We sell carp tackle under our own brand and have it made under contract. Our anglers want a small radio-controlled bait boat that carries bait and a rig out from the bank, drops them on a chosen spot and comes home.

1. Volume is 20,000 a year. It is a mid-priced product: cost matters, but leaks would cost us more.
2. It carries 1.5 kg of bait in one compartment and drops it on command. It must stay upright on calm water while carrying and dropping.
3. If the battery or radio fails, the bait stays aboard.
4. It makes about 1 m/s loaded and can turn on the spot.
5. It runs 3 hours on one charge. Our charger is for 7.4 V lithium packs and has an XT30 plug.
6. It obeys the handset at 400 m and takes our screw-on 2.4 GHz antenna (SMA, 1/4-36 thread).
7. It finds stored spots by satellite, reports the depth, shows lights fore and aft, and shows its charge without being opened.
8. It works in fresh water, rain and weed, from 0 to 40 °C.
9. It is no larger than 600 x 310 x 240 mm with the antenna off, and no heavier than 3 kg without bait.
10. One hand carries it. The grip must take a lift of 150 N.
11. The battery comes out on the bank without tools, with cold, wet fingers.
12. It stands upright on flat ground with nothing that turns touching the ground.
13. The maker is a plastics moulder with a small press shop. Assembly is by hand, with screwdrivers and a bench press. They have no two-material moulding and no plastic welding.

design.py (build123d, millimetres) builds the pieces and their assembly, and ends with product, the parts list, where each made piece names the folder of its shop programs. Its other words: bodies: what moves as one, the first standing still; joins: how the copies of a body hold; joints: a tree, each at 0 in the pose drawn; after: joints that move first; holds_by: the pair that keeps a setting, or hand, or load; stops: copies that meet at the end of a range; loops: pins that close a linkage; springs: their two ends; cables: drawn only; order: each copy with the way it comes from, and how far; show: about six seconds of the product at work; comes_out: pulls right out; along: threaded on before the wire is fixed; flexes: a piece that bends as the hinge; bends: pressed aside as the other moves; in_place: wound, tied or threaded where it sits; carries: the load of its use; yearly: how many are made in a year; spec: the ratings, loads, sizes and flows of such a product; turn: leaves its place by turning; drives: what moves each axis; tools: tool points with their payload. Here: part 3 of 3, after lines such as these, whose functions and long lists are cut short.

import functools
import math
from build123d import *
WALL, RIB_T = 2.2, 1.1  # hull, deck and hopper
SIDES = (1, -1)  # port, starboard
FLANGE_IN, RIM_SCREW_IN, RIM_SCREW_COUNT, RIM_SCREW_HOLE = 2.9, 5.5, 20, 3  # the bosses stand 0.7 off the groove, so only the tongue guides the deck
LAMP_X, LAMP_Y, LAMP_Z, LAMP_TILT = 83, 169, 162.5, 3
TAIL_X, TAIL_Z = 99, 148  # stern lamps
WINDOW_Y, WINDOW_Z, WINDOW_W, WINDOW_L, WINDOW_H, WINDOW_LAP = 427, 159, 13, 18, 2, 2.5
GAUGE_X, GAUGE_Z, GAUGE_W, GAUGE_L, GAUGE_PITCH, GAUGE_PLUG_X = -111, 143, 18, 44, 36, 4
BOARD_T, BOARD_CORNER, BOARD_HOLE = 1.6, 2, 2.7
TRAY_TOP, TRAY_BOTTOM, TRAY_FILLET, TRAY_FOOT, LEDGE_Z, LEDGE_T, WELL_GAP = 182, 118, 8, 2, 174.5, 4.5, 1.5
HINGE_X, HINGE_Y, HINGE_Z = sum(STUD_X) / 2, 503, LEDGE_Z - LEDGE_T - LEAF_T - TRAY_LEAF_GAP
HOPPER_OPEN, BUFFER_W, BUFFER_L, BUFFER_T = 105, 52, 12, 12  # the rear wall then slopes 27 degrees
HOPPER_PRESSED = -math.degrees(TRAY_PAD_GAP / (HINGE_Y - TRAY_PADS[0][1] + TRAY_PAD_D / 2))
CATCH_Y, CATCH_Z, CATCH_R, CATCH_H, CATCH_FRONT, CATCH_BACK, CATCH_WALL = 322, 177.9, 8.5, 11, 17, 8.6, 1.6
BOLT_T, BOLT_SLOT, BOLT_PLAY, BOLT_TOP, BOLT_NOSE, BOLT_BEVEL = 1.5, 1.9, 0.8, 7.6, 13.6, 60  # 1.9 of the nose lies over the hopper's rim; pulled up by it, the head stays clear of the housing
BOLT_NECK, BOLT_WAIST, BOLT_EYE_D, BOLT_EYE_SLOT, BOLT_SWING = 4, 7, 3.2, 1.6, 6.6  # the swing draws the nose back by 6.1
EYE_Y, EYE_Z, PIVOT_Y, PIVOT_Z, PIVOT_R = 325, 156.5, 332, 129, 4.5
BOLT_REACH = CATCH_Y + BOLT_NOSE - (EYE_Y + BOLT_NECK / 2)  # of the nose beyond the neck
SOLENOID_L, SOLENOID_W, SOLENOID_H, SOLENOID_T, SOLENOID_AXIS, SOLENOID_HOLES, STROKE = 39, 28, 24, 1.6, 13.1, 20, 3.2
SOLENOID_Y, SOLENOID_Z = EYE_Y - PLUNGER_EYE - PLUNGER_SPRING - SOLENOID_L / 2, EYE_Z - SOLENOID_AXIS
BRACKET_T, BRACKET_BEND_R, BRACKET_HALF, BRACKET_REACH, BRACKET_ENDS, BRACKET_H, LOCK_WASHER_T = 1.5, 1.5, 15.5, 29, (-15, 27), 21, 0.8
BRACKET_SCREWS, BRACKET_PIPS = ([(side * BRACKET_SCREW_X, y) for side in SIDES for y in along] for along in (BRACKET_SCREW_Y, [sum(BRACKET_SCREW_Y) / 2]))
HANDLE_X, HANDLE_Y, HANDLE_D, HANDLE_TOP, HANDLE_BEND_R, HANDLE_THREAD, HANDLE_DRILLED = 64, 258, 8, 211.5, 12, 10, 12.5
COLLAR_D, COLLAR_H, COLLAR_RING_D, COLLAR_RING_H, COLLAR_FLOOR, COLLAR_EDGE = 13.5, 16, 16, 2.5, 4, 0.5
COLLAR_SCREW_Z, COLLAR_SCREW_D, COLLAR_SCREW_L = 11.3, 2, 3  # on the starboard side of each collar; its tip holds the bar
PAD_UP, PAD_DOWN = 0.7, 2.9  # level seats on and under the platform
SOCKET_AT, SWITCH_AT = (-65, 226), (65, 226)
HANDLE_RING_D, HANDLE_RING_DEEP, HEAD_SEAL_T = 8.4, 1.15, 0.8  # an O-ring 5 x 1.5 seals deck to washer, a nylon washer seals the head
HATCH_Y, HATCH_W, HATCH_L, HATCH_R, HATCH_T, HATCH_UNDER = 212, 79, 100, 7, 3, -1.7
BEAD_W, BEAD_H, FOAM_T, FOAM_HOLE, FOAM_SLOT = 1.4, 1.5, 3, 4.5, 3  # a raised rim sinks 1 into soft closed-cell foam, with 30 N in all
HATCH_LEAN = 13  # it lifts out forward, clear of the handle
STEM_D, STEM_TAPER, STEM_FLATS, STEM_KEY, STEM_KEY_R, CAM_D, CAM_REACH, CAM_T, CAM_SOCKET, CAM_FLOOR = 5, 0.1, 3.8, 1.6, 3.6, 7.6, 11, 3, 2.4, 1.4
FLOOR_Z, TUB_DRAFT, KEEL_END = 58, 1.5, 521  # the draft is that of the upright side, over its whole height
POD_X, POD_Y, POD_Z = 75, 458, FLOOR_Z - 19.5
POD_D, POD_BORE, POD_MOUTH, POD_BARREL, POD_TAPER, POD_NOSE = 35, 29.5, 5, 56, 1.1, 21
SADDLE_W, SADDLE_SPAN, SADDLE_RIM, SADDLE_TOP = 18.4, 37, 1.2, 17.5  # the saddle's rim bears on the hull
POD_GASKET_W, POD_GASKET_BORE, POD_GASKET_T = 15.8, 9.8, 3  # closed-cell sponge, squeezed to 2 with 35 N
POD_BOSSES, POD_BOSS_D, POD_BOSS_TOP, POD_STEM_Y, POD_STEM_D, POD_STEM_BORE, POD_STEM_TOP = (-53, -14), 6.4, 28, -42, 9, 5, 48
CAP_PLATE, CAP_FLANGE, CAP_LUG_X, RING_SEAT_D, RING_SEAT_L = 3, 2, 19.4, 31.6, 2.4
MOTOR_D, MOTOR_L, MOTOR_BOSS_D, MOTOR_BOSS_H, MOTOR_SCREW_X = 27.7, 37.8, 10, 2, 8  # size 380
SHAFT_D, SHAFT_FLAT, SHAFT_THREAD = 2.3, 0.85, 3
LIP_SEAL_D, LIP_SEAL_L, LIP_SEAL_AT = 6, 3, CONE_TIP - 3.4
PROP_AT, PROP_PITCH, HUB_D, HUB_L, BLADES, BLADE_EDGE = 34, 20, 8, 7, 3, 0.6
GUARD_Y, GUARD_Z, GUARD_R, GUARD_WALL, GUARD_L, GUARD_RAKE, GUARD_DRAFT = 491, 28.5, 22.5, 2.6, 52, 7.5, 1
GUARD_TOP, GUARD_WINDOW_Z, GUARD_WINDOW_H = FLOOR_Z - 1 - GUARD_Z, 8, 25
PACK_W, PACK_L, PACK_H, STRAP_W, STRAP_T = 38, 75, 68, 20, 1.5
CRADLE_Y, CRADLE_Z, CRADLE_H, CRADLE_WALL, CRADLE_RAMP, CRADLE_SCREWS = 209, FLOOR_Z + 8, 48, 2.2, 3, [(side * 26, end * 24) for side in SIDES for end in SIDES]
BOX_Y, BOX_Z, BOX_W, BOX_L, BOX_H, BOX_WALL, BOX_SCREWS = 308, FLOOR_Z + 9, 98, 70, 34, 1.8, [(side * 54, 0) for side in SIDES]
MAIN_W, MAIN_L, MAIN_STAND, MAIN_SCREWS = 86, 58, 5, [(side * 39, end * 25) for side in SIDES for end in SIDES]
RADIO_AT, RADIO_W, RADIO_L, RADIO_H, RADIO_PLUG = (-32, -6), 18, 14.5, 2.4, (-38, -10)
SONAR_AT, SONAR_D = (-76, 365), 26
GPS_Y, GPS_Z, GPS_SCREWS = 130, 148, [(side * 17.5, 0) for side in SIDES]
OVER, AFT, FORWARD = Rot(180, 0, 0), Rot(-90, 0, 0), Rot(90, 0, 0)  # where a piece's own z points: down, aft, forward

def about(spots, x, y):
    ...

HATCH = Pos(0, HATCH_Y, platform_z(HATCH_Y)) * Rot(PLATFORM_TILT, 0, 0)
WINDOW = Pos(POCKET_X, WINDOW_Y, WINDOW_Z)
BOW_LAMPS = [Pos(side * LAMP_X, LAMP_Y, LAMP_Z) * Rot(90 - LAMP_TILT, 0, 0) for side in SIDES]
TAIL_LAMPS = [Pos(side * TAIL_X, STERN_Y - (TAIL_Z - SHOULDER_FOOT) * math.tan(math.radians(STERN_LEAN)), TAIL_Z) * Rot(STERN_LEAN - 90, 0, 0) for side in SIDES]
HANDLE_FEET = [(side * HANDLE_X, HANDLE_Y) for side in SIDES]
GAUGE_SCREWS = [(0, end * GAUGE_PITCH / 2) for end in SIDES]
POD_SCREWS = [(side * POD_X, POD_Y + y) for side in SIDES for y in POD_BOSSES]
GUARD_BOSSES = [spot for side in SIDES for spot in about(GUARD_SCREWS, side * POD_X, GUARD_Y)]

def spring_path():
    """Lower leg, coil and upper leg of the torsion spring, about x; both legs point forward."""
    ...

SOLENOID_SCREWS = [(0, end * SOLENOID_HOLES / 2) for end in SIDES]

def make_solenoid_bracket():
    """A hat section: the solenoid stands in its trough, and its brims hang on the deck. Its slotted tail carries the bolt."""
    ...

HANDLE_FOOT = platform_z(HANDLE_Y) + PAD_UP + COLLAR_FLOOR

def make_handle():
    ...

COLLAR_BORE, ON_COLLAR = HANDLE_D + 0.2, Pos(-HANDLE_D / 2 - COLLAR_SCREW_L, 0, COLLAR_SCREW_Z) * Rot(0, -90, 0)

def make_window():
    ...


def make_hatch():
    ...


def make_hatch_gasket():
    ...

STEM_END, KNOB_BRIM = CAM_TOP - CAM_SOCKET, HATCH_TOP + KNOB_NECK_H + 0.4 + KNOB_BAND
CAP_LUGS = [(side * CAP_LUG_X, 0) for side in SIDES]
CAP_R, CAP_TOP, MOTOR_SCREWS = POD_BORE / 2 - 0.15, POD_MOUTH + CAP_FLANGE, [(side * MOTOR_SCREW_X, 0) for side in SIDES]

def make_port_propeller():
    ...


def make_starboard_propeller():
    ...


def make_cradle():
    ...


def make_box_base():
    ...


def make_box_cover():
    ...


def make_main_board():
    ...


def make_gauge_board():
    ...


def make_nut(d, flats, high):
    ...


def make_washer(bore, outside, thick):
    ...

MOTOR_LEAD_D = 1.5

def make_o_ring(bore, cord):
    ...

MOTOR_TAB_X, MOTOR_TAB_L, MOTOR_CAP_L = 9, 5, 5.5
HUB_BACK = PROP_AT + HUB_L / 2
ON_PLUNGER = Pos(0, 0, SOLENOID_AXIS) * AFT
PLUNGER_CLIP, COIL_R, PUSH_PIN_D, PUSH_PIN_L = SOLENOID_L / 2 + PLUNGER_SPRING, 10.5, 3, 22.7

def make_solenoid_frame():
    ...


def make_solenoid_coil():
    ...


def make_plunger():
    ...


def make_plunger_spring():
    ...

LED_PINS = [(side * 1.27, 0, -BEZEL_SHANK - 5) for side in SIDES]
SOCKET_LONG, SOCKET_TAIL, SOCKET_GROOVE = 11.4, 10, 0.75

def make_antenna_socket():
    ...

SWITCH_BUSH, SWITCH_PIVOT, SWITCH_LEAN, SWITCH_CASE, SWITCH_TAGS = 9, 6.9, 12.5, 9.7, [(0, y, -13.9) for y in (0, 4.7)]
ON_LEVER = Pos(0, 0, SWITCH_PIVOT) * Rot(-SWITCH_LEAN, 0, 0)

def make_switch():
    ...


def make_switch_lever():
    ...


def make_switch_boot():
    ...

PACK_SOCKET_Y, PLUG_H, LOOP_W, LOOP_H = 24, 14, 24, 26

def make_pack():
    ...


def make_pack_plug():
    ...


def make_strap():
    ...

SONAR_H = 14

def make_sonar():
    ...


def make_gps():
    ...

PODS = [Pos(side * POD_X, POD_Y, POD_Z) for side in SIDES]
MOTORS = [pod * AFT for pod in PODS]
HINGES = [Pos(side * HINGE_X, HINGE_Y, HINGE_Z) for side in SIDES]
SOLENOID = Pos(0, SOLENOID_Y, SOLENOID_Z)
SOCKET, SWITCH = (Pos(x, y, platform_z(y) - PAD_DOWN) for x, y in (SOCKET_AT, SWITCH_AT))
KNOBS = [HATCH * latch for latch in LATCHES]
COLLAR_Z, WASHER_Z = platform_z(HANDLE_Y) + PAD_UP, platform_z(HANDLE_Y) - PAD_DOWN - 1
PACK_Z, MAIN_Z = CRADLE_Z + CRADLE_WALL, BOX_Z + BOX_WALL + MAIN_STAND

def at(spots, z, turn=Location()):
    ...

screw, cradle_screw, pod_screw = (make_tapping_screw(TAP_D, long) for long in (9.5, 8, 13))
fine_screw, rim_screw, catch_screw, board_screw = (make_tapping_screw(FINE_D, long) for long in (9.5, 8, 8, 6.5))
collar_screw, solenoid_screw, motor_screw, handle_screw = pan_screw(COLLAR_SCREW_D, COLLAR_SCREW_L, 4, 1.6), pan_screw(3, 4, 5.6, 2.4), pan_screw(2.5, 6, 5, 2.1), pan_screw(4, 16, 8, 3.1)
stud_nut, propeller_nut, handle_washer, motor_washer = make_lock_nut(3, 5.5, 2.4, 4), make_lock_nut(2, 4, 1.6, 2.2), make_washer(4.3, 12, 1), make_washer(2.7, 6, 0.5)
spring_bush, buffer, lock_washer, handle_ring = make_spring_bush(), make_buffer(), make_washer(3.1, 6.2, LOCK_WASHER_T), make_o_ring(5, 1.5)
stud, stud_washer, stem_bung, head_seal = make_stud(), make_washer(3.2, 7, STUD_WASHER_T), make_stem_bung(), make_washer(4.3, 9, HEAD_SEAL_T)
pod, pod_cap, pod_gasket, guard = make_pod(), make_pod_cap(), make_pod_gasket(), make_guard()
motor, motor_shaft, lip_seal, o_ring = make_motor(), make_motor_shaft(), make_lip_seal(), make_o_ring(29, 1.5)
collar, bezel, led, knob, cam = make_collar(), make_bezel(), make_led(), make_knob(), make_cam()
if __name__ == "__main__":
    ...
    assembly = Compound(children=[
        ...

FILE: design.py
        SOLENOID * make_solenoid_frame(),  # Solenoid frame-1
        SOLENOID * make_solenoid_coil(),  # Solenoid coil-1
        SOLENOID * make_plunger(),  # Solenoid plunger-1
        SOLENOID * Pos(0, SOLENOID_L / 2, 0) * ON_PLUNGER * make_plunger_spring(),  # Solenoid spring-1
        SOLENOID * Pos(0, 0, -BRACKET_T) * make_solenoid_bracket(),  # Solenoid bracket-1
        *[SOLENOID * place * lock_washer for place in at(SOLENOID_SCREWS, -BRACKET_T, OVER)],  # Solenoid washer
        *[SOLENOID * place * solenoid_screw for place in at(SOLENOID_SCREWS, -BRACKET_T - LOCK_WASHER_T, OVER)],  # Solenoid screw
        *[SOLENOID * place * screw for place in at(BRACKET_SCREWS, BRACKET_H - 2 * BRACKET_T, OVER)],  # Bracket screw
        Pos(0, HANDLE_Y, HANDLE_FOOT) * make_handle(),  # Handle-1
        *[place * collar for place in at(HANDLE_FEET, COLLAR_Z)],  # Handle collar
        *[place * ON_COLLAR * collar_screw for place in at(HANDLE_FEET, COLLAR_Z)],  # Collar screw
        *[place * handle_ring for place in at(HANDLE_FEET, WASHER_Z + 1 + HANDLE_RING_DEEP / 2)],  # Handle O-ring
        *[place * handle_washer for place in at(HANDLE_FEET, WASHER_Z)],  # Handle washer
        *[place * head_seal for place in at(HANDLE_FEET, WASHER_Z - HEAD_SEAL_T)],  # Handle sealing washer
        *[place * handle_screw for place in at(HANDLE_FEET, WASHER_Z - HEAD_SEAL_T, OVER)],  # Handle screw
        HATCH * make_hatch(),  # Hatch-1
        HATCH * Pos(0, 0, HATCH_UNDER - FOAM_T) * make_hatch_gasket(),  # Hatch gasket-1
        *[place * knob for place in KNOBS],  # Latch knob
        *[place * cam for place in KNOBS],  # Latch cam
        *[place * Pos(0, 0, STEM_END - CAM_FLOOR) * OVER * fine_screw for place in KNOBS],  # Latch screw
        *[place * bezel for place in BOW_LAMPS + TAIL_LAMPS],  # Lamp bezel
        *[place * led for place in BOW_LAMPS],  # Bow LED
        *[place * led for place in TAIL_LAMPS],  # Stern LED
        WINDOW * make_window(),  # Gauge window-1
        Pos(GAUGE_X, WINDOW_Y, GAUGE_Z) * make_gauge_board(),  # Gauge board-1
        *[place * board_screw for place in at(about(GAUGE_SCREWS, GAUGE_X, WINDOW_Y), GAUGE_Z, OVER)],  # Gauge screw
        SOCKET * make_antenna_socket(),  # Antenna socket-1
        SOCKET * Pos(0, 0, -SOCKET_GROOVE / 2) * make_o_ring(7, 1),  # Antenna O-ring-1
        SOCKET * Pos(0, 0, PAD_DOWN + PAD_UP) * make_washer(6.4, 9.6, 0.6),  # Antenna washer-1
        SOCKET * Pos(0, 0, PAD_DOWN + PAD_UP + 0.6) * make_nut(6.35, 7.9, 1.8),  # Antenna nut-1
        SWITCH * make_switch(),  # Main switch-1
        SWITCH * make_switch_lever(),  # Switch lever-1
        SWITCH * make_switch_boot(),  # Switch boot-1
        Pos(0, GPS_Y, GPS_Z) * make_gps(),  # Satellite receiver-1
        *[place * board_screw for place in at(about(GPS_SCREWS, 0, GPS_Y), GPS_Z, OVER)],  # Receiver screw
        *[place * pod for place in PODS],  # Motor pod
        *[place * Pos(0, 0, (FLOOR_Z - POD_Z + SADDLE_TOP - POD_GASKET_T) / 2) * pod_gasket for place in PODS],  # Pod gasket
        *[place * pod_screw for place in at(POD_SCREWS, POD_Z + POD_BOSS_TOP + WALL)],  # Pod screw
        *[place * stem_bung for place in PODS],  # Stem bung
        *[place * pod_cap for place in MOTORS],  # Pod cap
        *[place * Pos(0, 0, POD_MOUTH - RING_SEAT_L / 2 - 0.1) * o_ring for place in MOTORS],  # Pod O-ring
        *[place * lug * fine_screw for place in MOTORS for lug in at(CAP_LUGS, CAP_TOP)],  # Cap screw
        *[place * motor for place in MOTORS],  # Motor
        *[place * motor_shaft for place in MOTORS],  # Motor shaft
        *[place * Pos(side * MOTOR_SCREW_X, 0, CAP_PLATE) * motor_washer for place in MOTORS for side in SIDES],  # Sealing washer
        *[place * Pos(side * MOTOR_SCREW_X, 0, CAP_PLATE + 0.5) * motor_screw for place in MOTORS for side in SIDES],  # Motor screw
        *[place * Pos(0, 0, LIP_SEAL_AT) * lip_seal for place in MOTORS],  # Shaft seal
        MOTORS[0] * Pos(0, 0, PROP_AT) * make_port_propeller(),  # Port propeller-1
        MOTORS[1] * Pos(0, 0, PROP_AT) * make_starboard_propeller(),  # Starboard propeller-1
        *[place * Pos(0, 0, HUB_BACK) * propeller_nut for place in MOTORS],  # Propeller nut
        *[Pos(side * POD_X, GUARD_Y, GUARD_Z) * guard for side in SIDES],  # Weed guard
        *[place * screw for place in at(GUARD_BOSSES, GUARD_Z + GUARD_TOP - WALL, OVER)],  # Guard screw
        Pos(*SONAR_AT, FLOOR_Z + WALL) * make_sonar(),  # Depth transducer-1
        Pos(0, CRADLE_Y, CRADLE_Z) * make_cradle(),  # Battery cradle-1
        *[place * cradle_screw for place in at(about(CRADLE_SCREWS, 0, CRADLE_Y), PACK_Z)],  # Cradle screw
        Pos(0, CRADLE_Y, PACK_Z) * make_pack(),  # Battery pack-1
        Pos(0, CRADLE_Y + PACK_SOCKET_Y, PACK_Z + PACK_H) * make_pack_plug(),  # Battery plug-1
        Pos(0, CRADLE_Y, CRADLE_Z) * make_strap(),  # Battery strap-1
        Pos(0, BOX_Y, BOX_Z) * make_box_base(),  # Splash box base-1
        Pos(0, BOX_Y, BOX_Z + BOX_WALL) * make_box_cover(),  # Splash box cover-1
        *[place * screw for place in at(about(BOX_SCREWS, 0, BOX_Y), BOX_Z + 2 * BOX_WALL)],  # Box screw
        Pos(0, BOX_Y, MAIN_Z) * make_main_board(),  # Main board-1
        *[place * board_screw for place in at(about(MAIN_SCREWS, 0, BOX_Y), MAIN_Z + BOARD_T)],  # Board screw
    ])


def point(place, *local):
    return list((place * Pos(*local)).position)


def way(place, *local):
    return list((place * Pos(*local)).position - place.position)


def copies(name, count):
    return [f"{name}-{k + 1}" for k in range(count)]


def made(folder, material, finish, **more):
    return {"folder": folder, "material": material, "finish": finish, **more}


def bought(name, material, finish, grams, **more):
    return {"bought": name, "material": material, "finish": finish, "grams": grams, **more}


def stainless(size):
    return {"bought": size, "material": "stainless steel 304", "finish": "stainless steel"}


def thread(male, d, pitch, start, end, x=0, y=0):
    return {"male": male, "d": d, "pitch": pitch, "from": [x, y, start], "to": [x, y, end]}


def put(names, side, travel):
    return {"put": [names] if isinstance(names, str) else names, "from": list(side), "travel": travel}


def cable(d, colour, *points):
    p = [Vector(*q) for q in points]
    heading = [((b - a).normalized() + (c - b).normalized()) for a, b, c in zip(p, p[1:], p[2:])]
    return {"d": d, "finish": f"{colour} plastic", "through": [["hull", list(q), list(h.normalized())] for q, h in zip(p, [p[1] - p[0], *heading, p[-1] - p[-2]])]}

def from_board(socket, notch, shift=0, lane=0, high=0):
    """The start of a lead: up from its plug on the main board, and out through a notch of the splash box."""
    x, y = SOCKETS[socket]
    out, top = math.copysign(1, y), MAIN_Z + BOARD_T
    return [(x + shift, BOX_Y + y, top + 2), (x + shift, BOX_Y + y, top + 9), (notch + lane, BOX_Y + out * BOX_L / 2, top + 17 + high)]


def motor_leads(side):
    """Down through the bung and the stem, and round a loop in the pod's nose that lets the motor be drawn out with its cap."""
    x, y, top = side * POD_X, POD_Y + POD_STEM_Y, POD_Z + POD_STEM_TOP
    loop = [(1, 0, POD_STEM_TOP + 8), (1, 0, POD_STEM_TOP + 2), (1, 0, 30), (1, 0, 15.5), (1.5, -5, 10), (2, -17, 9), (3, -24, 0), (5, -17, -7.5), (8.5, -8, -2), (MOTOR_TAB_X, -0.8, 0)]
    return [cable(MOTOR_LEAD_D, colour, *from_board("port motor" if side > 0 else "starboard motor", side * 23, 1.25 * pole, pole), (side * 44 + pole, 372, 95), (x - side * 4 + pole, y - 14, top + 12),
                  *[(x + u * pole, y + v, POD_Z + z) for u, v, z in loop]) for pole, colour in POLES]


def lamp_leads(place, start, *between):
    return [cable(1, colour, *start(pole), *[(x + 0.7 * pole, y, z) for x, y, z in between], point(place, 1.27 * pole, 0, LED_PINS[0][2] - 4), point(place, 1.27 * pole, 0, LED_PINS[0][2])) for pole, colour in POLES]


# Sockets on the main board, about its middle
SOCKETS = {"receiver": (-25, -23), "battery": (-6, -22), "switch": (6, -23), "bow lamps": (26, -23), "gauge": (-28, 23), "starboard motor": (-16.5, 23),
           "sonar": (-6, 23), "solenoid": (4.5, 22), "port motor": (16.5, 23), "stern lamps": (28, 23)}
POLES = ((1, "red"), (-1, "black"))
ABOVE, BELOW, ASTERN, AHEAD, PORT, STARBOARD, NORMAL = (0, 0, 1), (0, 0, -1), (0, 1, 0), (0, -1, 0), (1, 0, 0), (-1, 0, 0), way(HATCH, 0, 0, 1)
SATIN, GLOSS, BLACK = "#34363a plastic", "#08080a gloss plastic", "#1c1d1f plastic"
MOTOR = "brushed DC motor 380, 7.4 V, 8500 rpm, 12 W, with thermal protector, long shaft with flat and M2 end, leads soldered on"
PULL = "pull or push solenoid, wound for 7.4 V, 24 W at 10 % duty, frame 39 x 28 x 24, with 62 degree conical pole, return spring and leads"
TOGGLE = "toggle switch M6, on-off, SPST, 3 A 250 V, 6 A 125 V, leads soldered on"
SOLENOID_UNIT = ["Solenoid frame-1", "Solenoid coil-1", "Solenoid plunger-1", "Solenoid spring-1"]
SPRING_TIPS = [tuple(spring_path()[0] @ 0), tuple(spring_path()[2] @ 1)]


def drive_steps(k, name):
    pair = lambda piece: [f"{piece}-{2 * k - 1}", f"{piece}-{2 * k}"]
    cap = [{"put": [f"Pod cap-{k}"]}, put(f"Shaft seal-{k}", ASTERN, 10), put(f"Pod O-ring-{k}", AHEAD, 10), put([f"Motor-{k}", f"Motor shaft-{k}"], AHEAD, 45),
           put(pair("Sealing washer"), ASTERN, 30), put(pair("Motor screw"), ASTERN, 35)]
    pod = [{"put": [f"Motor pod-{k}"]}, put(f"@{name} motor", ASTERN, 55), put(pair("Cap screw"), ASTERN, 12), put(f"{name.capitalize()} propeller-1", ASTERN, 14),
           put(f"Propeller nut-{k}", ASTERN, 6), put(f"Stem bung-{k}", ABOVE, 15), put(f"Pod gasket-{k}", ABOVE, 35)]
    return [{"group": f"{name} motor", "steps": cap}, {"group": f"{name} drive", "steps": pod}, put(f"@{name} drive", BELOW, 40)]


def hinge_steps(k, outboard):
    spring = [{"put": [f"Hinge spring-{k}"]}, put(f"Spring bush-{2 * k - 1}", PORT, 25), put(f"Spring bush-{2 * k}", STARBOARD, 25)]
    upper = [{"put": [f"Tray leaf-{k}"]}, put([f"Hopper stud-{2 * k - 1}", f"Hopper stud-{2 * k}"], BELOW, 15)]
    hinge = [{"put": [f"Deck leaf-{k}"]}, put(f"Hopper buffer-{k}", ABOVE, 15), put(f"@spring {k}", ABOVE, 25), put(f"@upper leaf {k}", ABOVE, 20),
             put(f"Hinge pin-{k}", outboard, 65), put(f"Hinge clip-{k}", ASTERN, 15)]
    return [{"group": f"spring {k}", "steps": spring}, {"group": f"upper leaf {k}", "steps": upper}, {"group": f"hinge {k}", "steps": hinge}]


product = {
    "name": "Radio-controlled bait boat",
    "yearly": 20000,
    "pieces": {
        "Hull": made("hull", "ABS", BLACK),
        "Deck": made("deck", "ABS", SATIN),
        "Hopper": made("hopper", "ABS", GLOSS),
        "Tray leaf": made("tray_leaf", "stainless steel 304", "stainless steel"),
        "Deck leaf": made("deck_leaf", "stainless steel 304", "stainless steel"),
        "Hinge pin": made("hinge_pin", "stainless steel 304", "stainless steel"),
        "Hinge spring": made("hinge_spring", "stainless spring steel 301", "stainless steel", flexible=True),
        "Spring bush": made("spring_bush", "acetal (POM)", BLACK),
        "Hopper buffer": made("hopper_buffer", "foam", "black foam"),
        "Catch boot": made("catch_boot", "rubber EPDM", "black rubber"),
        "Catch housing": made("catch_housing", "ABS", GLOSS),
        "Catch bolt": made("catch_bolt", "stainless steel 304", "stainless steel"),
        "Solenoid bracket": made("solenoid_bracket", "stainless steel 304", "stainless steel"),
        "Handle": made("handle", "mild steel S235", "chrome", threads=[thread(False, 4, 0.7, 0, HANDLE_THREAD, side * HANDLE_X) for side in SIDES]),
        "Handle collar": made("handle_collar", "brass C360", "chrome",
                              threads=[{"male": False, "d": COLLAR_SCREW_D, "pitch": 0.4, "from": [-COLLAR_D / 2, 0, COLLAR_SCREW_Z], "to": [-COLLAR_BORE / 2, 0, COLLAR_SCREW_Z]}]),
        "Hatch": made("hatch", "ABS", SATIN),
        "Hatch gasket": made("hatch_gasket", "foam", "black foam"),
        "Latch knob": made("latch_knob", "acetal (POM)", BLACK),
        "Latch cam": made("latch_cam", "acetal (POM)", BLACK),
        "Lamp bezel": made("lamp_bezel", "brass C360", "chrome"),
        "Gauge window": made("gauge_window", "PC", "white plastic"),
        "Gauge board": bought("battery gauge board to drawing, all parts soldered on, with plug lead", "FR4", "green", 3.5),
        "Motor pod": made("motor_pod", "ABS", BLACK),
        "Pod cap": made("pod_cap", "ABS", BLACK),
        "Pod gasket": made("pod_gasket", "foam", "black foam"),
        "Port propeller": made("port_propeller", "PA6-GF30", BLACK),
        "Starboard propeller": made("starboard_propeller", "PA6-GF30", BLACK),
        "Weed guard": made("weed_guard", "ABS", BLACK),
        "Battery cradle": made("battery_cradle", "ABS", BLACK),
        "Splash box base": made("splash_box_base", "ABS", "grey plastic"),
        "Splash box cover": made("splash_box_cover", "ABS", "grey plastic"),
        "Main board": bought("main board to drawing, all parts and sockets soldered on", "FR4", "green", 25),
        "Motor": bought(MOTOR, "steel", "zinc steel", 68, threads=[thread(False, 2.5, 0.45, 0, -3, side * MOTOR_SCREW_X) for side in SIDES]),
        "Motor shaft": bought(MOTOR, "stainless steel 420", "steel", 2, threads=[thread(True, 2, 0.4, HUB_BACK, HUB_BACK + SHAFT_THREAD)]),
        "Shaft seal": bought("rotary lip seal 2.3 x 6 x 3, NBR, greased", "rubber NBR", "black rubber", 0.1),
        **{f"{name} O-ring": {"bought": f"ORING {size}", "material": "rubber NBR"} for name, size in (("Pod", "29x1.5"), ("Handle", "5x1.5"), ("Antenna", "7x1"))},
        "Stem bung": bought("soft rubber bung to drawing, with head and two holes for leads", "rubber EPDM", "black rubber", 0.3),
        "Rim cord": bought("silicone O-ring cord 2.5 mm, 40 Shore A, joined to a ring", "silicone", "white rubber", 7.5),
        "Solenoid frame": bought(PULL, "zinc steel", "zinc steel", 37.6, threads=[thread(False, 3, 0.5, 0, SOLENOID_T, *spot) for spot in SOLENOID_SCREWS]),
        "Solenoid coil": bought(PULL, "copper wire", "blue plastic", 57.8),
        "Solenoid plunger": bought(PULL, "nickel-plated steel", "steel", 26.7),
        "Solenoid spring": bought(PULL, "stainless spring steel 301", "steel", 0.36, flexible=True),
        "Bow LED": bought("LED 8 mm, white, 3.2 V 30 mA, leads soldered on", "epoxy", "white plastic", 0.7),
        "Stern LED": bought("LED 8 mm, red, 2 V 20 mA, leads soldered on", "epoxy", "red plastic", 0.7),
        "Antenna socket": bought("SMA bulkhead socket 1/4-36, with sealing flange, 1.13 mm coaxial lead and U.FL plug attached", "brass", "brass", 4.4, threads=[thread(True, 6.35, 0.706, 0, SOCKET_LONG)]),
        "Antenna washer": bought("washer 1/4, 6.4 x 9.6 x 0.6, brass", "brass", "brass", 0.2),
        "Antenna nut": bought("thin panel nut 1/4-36, hexagon 7.9, 1.8 thick, brass", "brass", "brass", 0.39, threads=[thread(False, 6.35, 0.706, 0, 1.8)]),
        "Main switch": bought(TOGGLE, "brass", "nickel", 3.4, threads=[thread(True, 6, 0.75, 0.5, SWITCH_BUSH)]),
        "Switch lever": bought(TOGGLE, "brass", "chrome", 0.9),
        "Switch boot": bought("sealing boot with M6 x 0.75 nut, for a toggle switch", "silicone", "black rubber", 1.5, threads=[thread(False, 6, 0.75, PAD_UP + PAD_DOWN, SWITCH_BUSH)]),
        "Satellite receiver": bought("GNSS receiver module with patch antenna and compass, 3.3 V 45 mA, with plug lead", "FR4", "tan plastic", 16),
        "Depth transducer": bought("depth sounder module 200 kHz, potted, 3.3 V 15 mA, with plug lead", "epoxy", "black plastic", 18),
        "Battery pack": bought("lithium-ion battery pack 2S4P 18650, 7.4 V 12 Ah, with protection board, thermistor, XT30 socket and pull loop", "lithium-ion cells", "blue plastic", 390),
        "Battery plug": bought("XT30 plug, 15 A, leads soldered on", "PA6", "yellow plastic", 1),
        "Battery strap": bought("hook-and-loop strap 20 x 300", "fabric", "black fabric", 4),
        "Handle washer": bought("large washer M4, 4.3 x 12 x 1, stainless", "stainless steel 304", "stainless steel", 0.8),
        "Sealing washer": {"bought": "NYLON M2.5"},
        "Handle sealing washer": {"bought": "NYLON M4"},
        "Cradle screw": stainless("TAPPING 2.9x8"),
        **{f"{name} screw": stainless("TAPPING 2.9x9.5") for name in ("Hinge", "Bracket", "Guard", "Box")},
        "Pod screw": stainless("TAPPING 2.9x13"),
        **{f"{name} screw": stainless("TAPPING 2.2x9.5") for name in ("Latch", "Cap")},
        **{f"{name} screw": stainless("TAPPING 2.2x8") for name in ("Rim", "Catch")},
        **{f"{name} screw": stainless("TAPPING 2.2x6.5") for name in ("Gauge", "Receiver", "Board")},
        "Hopper stud": {"bought": "STUD M3x16", "material": "stainless steel 420", "finish": "stainless steel"},  # the hardened grade, for stainless sheet
        "Hopper washer": stainless("ISO7089 M3"),
        "Hopper nut": stainless("ISO10511 M3"),
        "Solenoid screw": stainless("ISO7045 M3x4"),
        "Motor screw": stainless("ISO7045 M2.5x6"),
        "Handle screw": stainless("ISO7045 M4x16"),
        "Collar screw": stainless("ISO7045 M2x3"),
        "Propeller nut": stainless("ISO10511 M2"),
        "Hinge clip": stainless("DIN6799 4"),
        "Link pin": bought("slotted spring pin ISO 8752 3 x 10, stainless", "stainless spring steel 301", "stainless steel", 0.33),
        "Pivot pin": bought("slotted spring pin ISO 8752 3 x 24, stainless", "stainless spring steel 301", "stainless steel", 0.8),
        "Solenoid washer": bought("spring lock washer M3, DIN 127 B, 3.1 x 6.2 x 0.8, stainless", "stainless spring steel 301", "stainless steel", 0.13),
    },
    "bodies": {
        "hull": ["Hull-1"],
        "port propeller": ["Port propeller-1", "Motor shaft-1", "Propeller nut-1"],
        "starboard propeller": ["Starboard propeller-1", "Motor shaft-2", "Propeller nut-2"],
        "hopper": ["Hopper-1", *copies("Tray leaf", 2), *copies("Hopper stud", 4), *copies("Hopper washer", 4), *copies("Hopper nut", 4)],
        "catch": ["Catch bolt-1"],
        "plunger": ["Solenoid plunger-1", "Link pin-1"],
        "hatch": ["Hatch-1", "Hatch gasket-1"],
        "port latch": ["Latch knob-1", "Latch cam-1", "Latch screw-1"],
        "starboard latch": ["Latch knob-2", "Latch cam-2", "Latch screw-2"],
        "switch lever": ["Switch lever-1"],
    },
    "joins": [
        ["Hatch gasket-1", "Hatch-1", "glue"], ["Gauge window-1", "Deck-1", "glue"], ["Depth transducer-1", "Hull-1", "glue"], ["Catch boot-1", "Deck-1", "glue"],
        *[[buffer, leaf, "glue"] for buffer, leaf in zip(copies("Hopper buffer", 2), copies("Deck leaf", 2))],
        *[[name, "Deck-1", "glue"] for name in copies("Lamp bezel", 4)],
        *[[lamp, rim, "glue"] for lamp, rim in zip(copies("Bow LED", 2) + copies("Stern LED", 2), copies("Lamp bezel", 4))],
        *[[seal, cap, "press"] for seal, cap in zip(copies("Shaft seal", 2), copies("Pod cap", 2))],
        *[[bung, pod, "press"] for bung, pod in zip(copies("Stem bung", 2), copies("Motor pod", 2))],
        *[[stud, f"Tray leaf-{k // 2 + 1}", "press"] for k, stud in enumerate(copies("Hopper stud", 4))],
        ["Link pin-1", "Solenoid plunger-1", "press"], ["Pivot pin-1", "Solenoid bracket-1", "press"],  # the pins are 3.3 across before they are driven in
        ["Battery plug-1", "Battery pack-1", "press"],  # its sprung contacts hold it, and it pulls off by hand
        ["Battery strap-1", "Battery pack-1", "tie"], ["Battery strap-1", "Battery cradle-1", "tie"],  # hook and loop, opened through the hatch
    ],
    "joints": [
        *[{"name": f"{name} propeller", "type": "hinge", "on": "hull", "moves": f"{name} propeller", "at": point(place, 0, 0, 0), "axis": [0, side, 0]}
          for name, place, side in zip(("port", "starboard"), MOTORS, SIDES)],
        {"name": "plunger", "type": "slide", "on": "hull", "moves": "plunger", "at": [0, EYE_Y, EYE_Z], "axis": list(AHEAD), "range": [0, STROKE]},
        {"name": "catch", "type": "hinge", "on": "hull", "moves": "catch", "at": [0, PIVOT_Y, PIVOT_Z], "axis": [1, 0, 0], "range": [0, BOLT_SWING]},
        {"name": "hopper", "type": "hinge", "on": "hull", "moves": "hopper", "at": [0, HINGE_Y, HINGE_Z], "axis": [-1, 0, 0], "range": [HOPPER_PRESSED, HOPPER_OPEN], "after": {"plunger": STROKE}},
        # The hatch is lifted, then drawn forward from under the handle
        {"name": "hatch", "type": "slide", "on": "hull", "moves": "hatch", "at": point(HATCH, 0, 0, 0), "axis": way(Rot(HATCH_LEAN, 0, 0), 0, 0, 1), "range": [0, 25], "comes_out": True, "holds_by": "hand", "after": {"port latch": 90, "starboard latch": 90}},
        *[{"name": f"{name} latch", "type": "hinge", "on": "hatch", "moves": f"{name} latch", "at": point(place, 0, 0, 0), "axis": NORMAL, "range": [0, 90], "holds_by": [cam, "Deck-1"]}
          for name, place, cam in zip(("port", "starboard"), KNOBS, copies("Latch cam", 2))],
        {"name": "main switch", "type": "hinge", "on": "hull", "moves": "switch lever", "at": point(SWITCH, 0, 0, SWITCH_PIVOT), "axis": [1, 0, 0], "range": [0, 2 * SWITCH_LEAN], "holds_by": ["Switch lever-1", "Main switch-1"],
         "flexes": "Switch boot-1"},  # the lever pivots in the switch; the boot only bends with it
    ],
    "loops": [{"between": ["catch", "plunger"], "type": "slot", "at": [0, EYE_Y, EYE_Z], "axis": [1, 0, 0], "along": list(ABOVE)}],
    "bends": [["Catch boot-1", "Catch bolt-1"]],
    "stops": [
        {"joint": "hopper", "at": HOPPER_OPEN, "between": ["Hopper-1", "Hopper buffer-1"]},
        {"joint": "hopper", "at": HOPPER_PRESSED, "between": ["Hopper-1", "Deck-1"]},
        {"joint": "catch", "at": 0, "between": ["Catch bolt-1", "Deck-1"]},
        {"joint": "plunger", "at": STROKE, "between": ["Solenoid plunger-1", "Solenoid frame-1"]},
        *[{"joint": f"{name} latch", "at": end, "between": [knob, "Hatch-1"]} for name, knob in zip(("port", "starboard"), copies("Latch knob", 2)) for end in (0, 90)],
    ],
    "springs": [
        *[{"copy": name, "from": ["hull", point(place, *min(SPRING_TIPS, key=lambda tip: tip[2]))], "to": ["hopper", point(place, *max(SPRING_TIPS, key=lambda tip: tip[2]))]}
          for name, place in zip(copies("Hinge spring", 2), HINGES)],
        {"copy": "Solenoid spring-1", "from": ["hull", point(SOLENOID, 0, SOLENOID_L / 2, SOLENOID_AXIS)], "to": ["plunger", point(SOLENOID, 0, PLUNGER_CLIP, SOLENOID_AXIS)]},
    ],
    "drives": [
        # The peak is what the drivers' limit of 2.2 A gives.
        *[{"joint": f"{name} propeller", "by": [f"Motor-{k}", f"Motor shaft-{k}"], "rated": 0.011, "peak": 0.017, "speed": 36000, "brake": False} for k, name in ((1, "port"), (2, "starboard"))],
        # At the start of its stroke, and 12 N on a flat pack. An empty hopper on a dry nose (friction 0.4) and the return spring take 9.5 N there;
        # the boot adds 2 N by the point of release, 1.3 on, where the pull has grown by half. The rest of the stroke, 3.5 at the nose, is spare.
        {"joint": "plunger", "by": ["Solenoid coil-1", "Solenoid plunger-1"], "rated": 16, "peak": 16, "speed": 40, "brake": False},
    ],
    "tools": [{"on": "Hopper-1", "at": [0, 413, 146], "payload_kg": 1.5}],
    "carries": [{"on": ["Hopper-1"], "newtons": 15}],
    # Rails: 7.4 V, 8.4 A at most, from the pack through a VH plug (10 A), the 10 A fuse F1 and the MOSFET Q3; 3.3 V, 0.3 A from the step-down converter U1.
    # The main switch carries only Q3's gate current; off, it stops everything. The charger plugs into the pack's socket, under the hatch.
    # Each motor: an H-bridge whose gate driver (U3, U4) interlocks each leg, with dead time, limited to 2.2 A by a shunt and comparator (U5, U6), by an XH plug (3 A) and two 0.33 mm2 leads through its pod's stem. No brakes or encoders.
    # Solenoid: transistor Q1 with diode D1, 3.2 A for 0.3 s, by a VH plug; the resettable 1.1 A fuse F2 cuts it off in seconds if it stays on.
    # Lamps: transistor Q2 and a resistor each, by two leads. Receiver and compass: six-core lead to the processor U2. Transducer: four-core lead, by the only ZH plug. Gauge: five leads.
    # Antenna: coaxial lead to the U.FL socket on the amplified radio module A1.
    # The deck's leads have 150 of slack, so that it can be laid beside the hull
    "cables": [
        *motor_leads(1), *motor_leads(-1),
        *[cable(2, colour, *from_board("battery", -2.8, 2 * pole, 1.2 * pole), (2.2 * pole, 260, 120), (2.5 * pole, 250, 155), (2.5 * pole, 241, 162), (2.5 * pole, CRADLE_Y + PACK_SOCKET_Y, 155),
                (2.5 * pole, CRADLE_Y + PACK_SOCKET_Y, PACK_Z + PACK_H + PLUG_H)) for pole, colour in POLES],
        *[cable(1, "grey", *from_board("switch", 2.8, pole, pole), (34 + 2 * pole, 260 + 2 * pole, 101), (SWITCH_AT[0], SWITCH_AT[1] + tag[1], 136), point(SWITCH, *tag)) for pole, tag in zip((-1, 1), SWITCH_TAGS)],
        *[cable(1.8, colour, *from_board("solenoid", 2.8, 2 * pole, 1.1 * pole), (14 + pole, 353, 100), (32 + pole, 334, 114), (38 + pole, 290, 136), (26, SOLENOID_Y - 16.5, EYE_Z + pole),
                (COIL_R, SOLENOID_Y - 16.5, EYE_Z + pole)) for pole, colour in POLES],
        *lamp_leads(BOW_LAMPS[0], lambda pole: from_board("bow lamps", 26, 2 + pole, 2 + 0.7 * pole), (60, 250, 97), (LAMP_X, 212, 126), (LAMP_X, 194, 155)),
        *lamp_leads(BOW_LAMPS[1], lambda pole: from_board("bow lamps", 26, -2 + pole, -2 + 0.7 * pole), (0, 258, 85), (-60, 246, 97), (-LAMP_X, 212, 126), (-LAMP_X, 194, 155)),
        *lamp_leads(TAIL_LAMPS[0], lambda pole: from_board("stern lamps", 28, 2 + pole, 1.5 + 0.7 * pole), (70, 366, 92), (TAIL_X, 430, 112), (TAIL_X, 495, 140)),
        *lamp_leads(TAIL_LAMPS[1], lambda pole: from_board("stern lamps", 28, -2 + pole, -1.5 + 0.7 * pole), (10, 380, 84), (-50, 420, 93), (-TAIL_X, 460, 112), (-TAIL_X, 495, 140)),
        cable(2.6, "grey", *from_board("receiver", -24), (-34, 240, 103), (-34, 176, 136), (0, 158, GPS_Z - 3), (0, GPS_Y + 13.25, GPS_Z - 1.5)),
        cable(2.4, "black", *from_board("sonar", -3), (-22, 358, 86), (-58, 366, 90), (*SONAR_AT, FLOOR_Z + 28), (*SONAR_AT, FLOOR_Z + WALL + SONAR_H + 4)),
        *[cable(0.9, "grey", *from_board("gauge", -27, 2 * core, core), (-62 + core, 362 + core, 95), (-96 + core, 400 + core, 110),
                *[(GAUGE_X + GAUGE_PLUG_X, WINDOW_Y + 2 * core, GAUGE_Z - drop) for drop in (16, 2)]) for core in range(-2, 3)],
        cable(1.13, "grey", *[(RADIO_PLUG[0], BOX_Y + RADIO_PLUG[1], MAIN_Z + BOARD_T + up) for up in (RADIO_H, 8)], (-29, BOX_Y - BOX_L / 2 + 6, MAIN_Z + BOARD_T + 15), (-29, BOX_Y - BOX_L / 2 - 2, MAIN_Z + BOARD_T + 16),
              (-48, 250, 107), (*SOCKET_AT, 140), point(SOCKET, 0, 0, -SOCKET_TAIL)),
    ],
    "order": [
        {"put": ["Hull-1"]},
        *drive_steps(1, "port"), *drive_steps(2, "starboard"),
        put(copies("Pod screw", 4), ABOVE, 15), put(copies("Weed guard", 2), BELOW, 50), put(copies("Guard screw", 8), BELOW, 15),
        put("Depth transducer-1", ABOVE, 80), put("Battery cradle-1", ABOVE, 90), put(copies("Cradle screw", 4), ABOVE, 15),
        put("Splash box base-1", ABOVE, 70), put("Main board-1", ABOVE, 60), put(copies("Board screw", 4), ABOVE, 15),
        put("Battery pack-1", ABOVE, 90), {"put": ["Battery strap-1"], "in_place": "tied"}, put("Battery plug-1", ABOVE, 20),
        {"group": "hatch", "steps": [{"put": ["Hatch-1"]}, put("Hatch gasket-1", way(HATCH, 0, 0, -1), 10), put(copies("Latch knob", 2), NORMAL, 15)]},
        # The whole release is built on the bench, where a press reaches both pins; the boot is drawn over the bolt's head.
        {"group": "bolt", "steps": [{"put": ["Catch bolt-1"]}, put("Catch boot-1", ABOVE, 25)]},
        {"group": "release", "steps": [{"put": ["Solenoid bracket-1"]}, put(SOLENOID_UNIT, ABOVE, 25), put(copies("Solenoid washer", 2), BELOW, 10), put(copies("Solenoid screw", 2), BELOW, 10),
                                       put("@bolt", ASTERN, 25), put("Pivot pin-1", PORT, 25), put("Link pin-1", PORT, 15)]},
        # The hinges stand open and slack while they are built and screwed down, and while the hopper goes on its studs.
        *hinge_steps(1, PORT), *hinge_steps(2, STARBOARD),
        {"group": "handle", "steps": [{"put": ["Handle-1"]}, put(copies("Handle collar", 2), BELOW, 20), put(copies("Collar screw", 2), STARBOARD, 6)]},
        *[{"group": f"lamp {k + 1}", "steps": [{"put": [rim]}, put(lamp, way(place, 0, 0, -1), 15)]}
          for k, (rim, lamp, place) in enumerate(zip(copies("Lamp bezel", 4), copies("Bow LED", 2) + copies("Stern LED", 2), BOW_LAMPS + TAIL_LAMPS))],
        {"group": "socket", "steps": [{"put": ["Antenna socket-1"]}, put("Antenna O-ring-1", ABOVE, 15)]},
        {"group": "deck", "steps": [
            {"put": ["Deck-1"]},
            *[put(f"@lamp {k + 1}", way(place, 0, 0, 1), 30) for k, place in enumerate(BOW_LAMPS + TAIL_LAMPS)],
            put("Gauge window-1", way(WINDOW, 0, 0, 1), 20), put("Gauge board-1", BELOW, 30), put(copies("Gauge screw", 2), BELOW, 15),
            put("Satellite receiver-1", BELOW, 30), put(copies("Receiver screw", 2), BELOW, 15),
            put("@socket", BELOW, 20), put("Antenna washer-1", ABOVE, 15), put("Antenna nut-1", ABOVE, 15),
            {"put": ["Main switch-1", "Switch lever-1"], "path": [[0, 0, -SWITCH_BUSH - 0.2], way(ON_LEVER, 0, 0, -14), [0, 0, -10]]}, put("Switch boot-1", ABOVE, 25),
            put("@handle", ABOVE, 20), put(copies("Handle O-ring", 2), BELOW, 15), put(copies("Handle washer", 2), BELOW, 15), put(copies("Handle sealing washer", 2), BELOW, 15), put(copies("Handle screw", 2), BELOW, 25),
            {"put": ["@release"], "path": [[0, 0, -3.5], [0, -BOLT_REACH - 0.05, 0], [0, 0, -70]]}, put(copies("Bracket screw", 4), BELOW, 15),
            put("@hinge 1", ABOVE, 45), put("@hinge 2", ABOVE, 45), put(copies("Hinge screw", 4), ABOVE, 40),
            {"put": ["Hopper-1"], "turn": {"at": [0, CATCH_Y + BOLT_NOSE, LEDGE_Z + 1.5], "axis": list(PORT), "angle": 12}, "path": [[0, 3.5, 0], [0, 0, 70]]},  # clear of the bolt's nose
            put(copies("Hopper washer", 4), ABOVE, 15), put(copies("Hopper nut", 4), ABOVE, 15), put("Catch housing-1", ABOVE, 20), put("Catch screw-1", ABOVE, 15),
            put("@hatch", NORMAL, 25), put(copies("Latch cam", 2), way(HATCH, 0, 0, -1), 12), put(copies("Latch screw", 2), way(HATCH, 0, 0, -1), 15)]},
        # All leads are plugged in while the deck lies beside the hull; the cover's notches then go down over them.
        put("Splash box cover-1", ABOVE, 60), put(copies("Box screw", 2), ABOVE, 15), put("Rim cord-1", ABOVE, 15),
        put("@deck", ABOVE, 40), put(copies("Rim screw", RIM_SCREW_COUNT), BELOW, 12),
    ],
    "show": [
        {"move": {"main switch": 2 * SWITCH_LEAN}, "seconds": 0.4},
        {"light": True, "seconds": 0.3},
        {"move": {"port propeller": 1800, "starboard propeller": 1800}, "seconds": 1.6, "steady": True},
        {"move": {"port propeller": 2520, "starboard propeller": 1080}, "seconds": 0.8, "steady": True},
        {"move": {"plunger": STROKE}, "seconds": 0.3},
        {"move": {"hopper": HOPPER_OPEN}, "seconds": 0.9},
        {"move": {"port propeller": 3600, "starboard propeller": 2160}, "seconds": 1, "steady": True},
        {"move": {"hopper": 0}, "seconds": 1},  # ashore, by hand
        {"move": {"plunger": 0}, "seconds": 0.2},
    ],
    "spec": {
        "size": [280, 533, 216],
        "grams": 2200,
        "volts": 7.4, "watts": 25, "run_hours": 3,
        "loads": [{"on": "Handle-1", "newtons": 150, "way": [0, 0, 1], "at": [0, HANDLE_Y, HANDLE_TOP]}],
    },
}
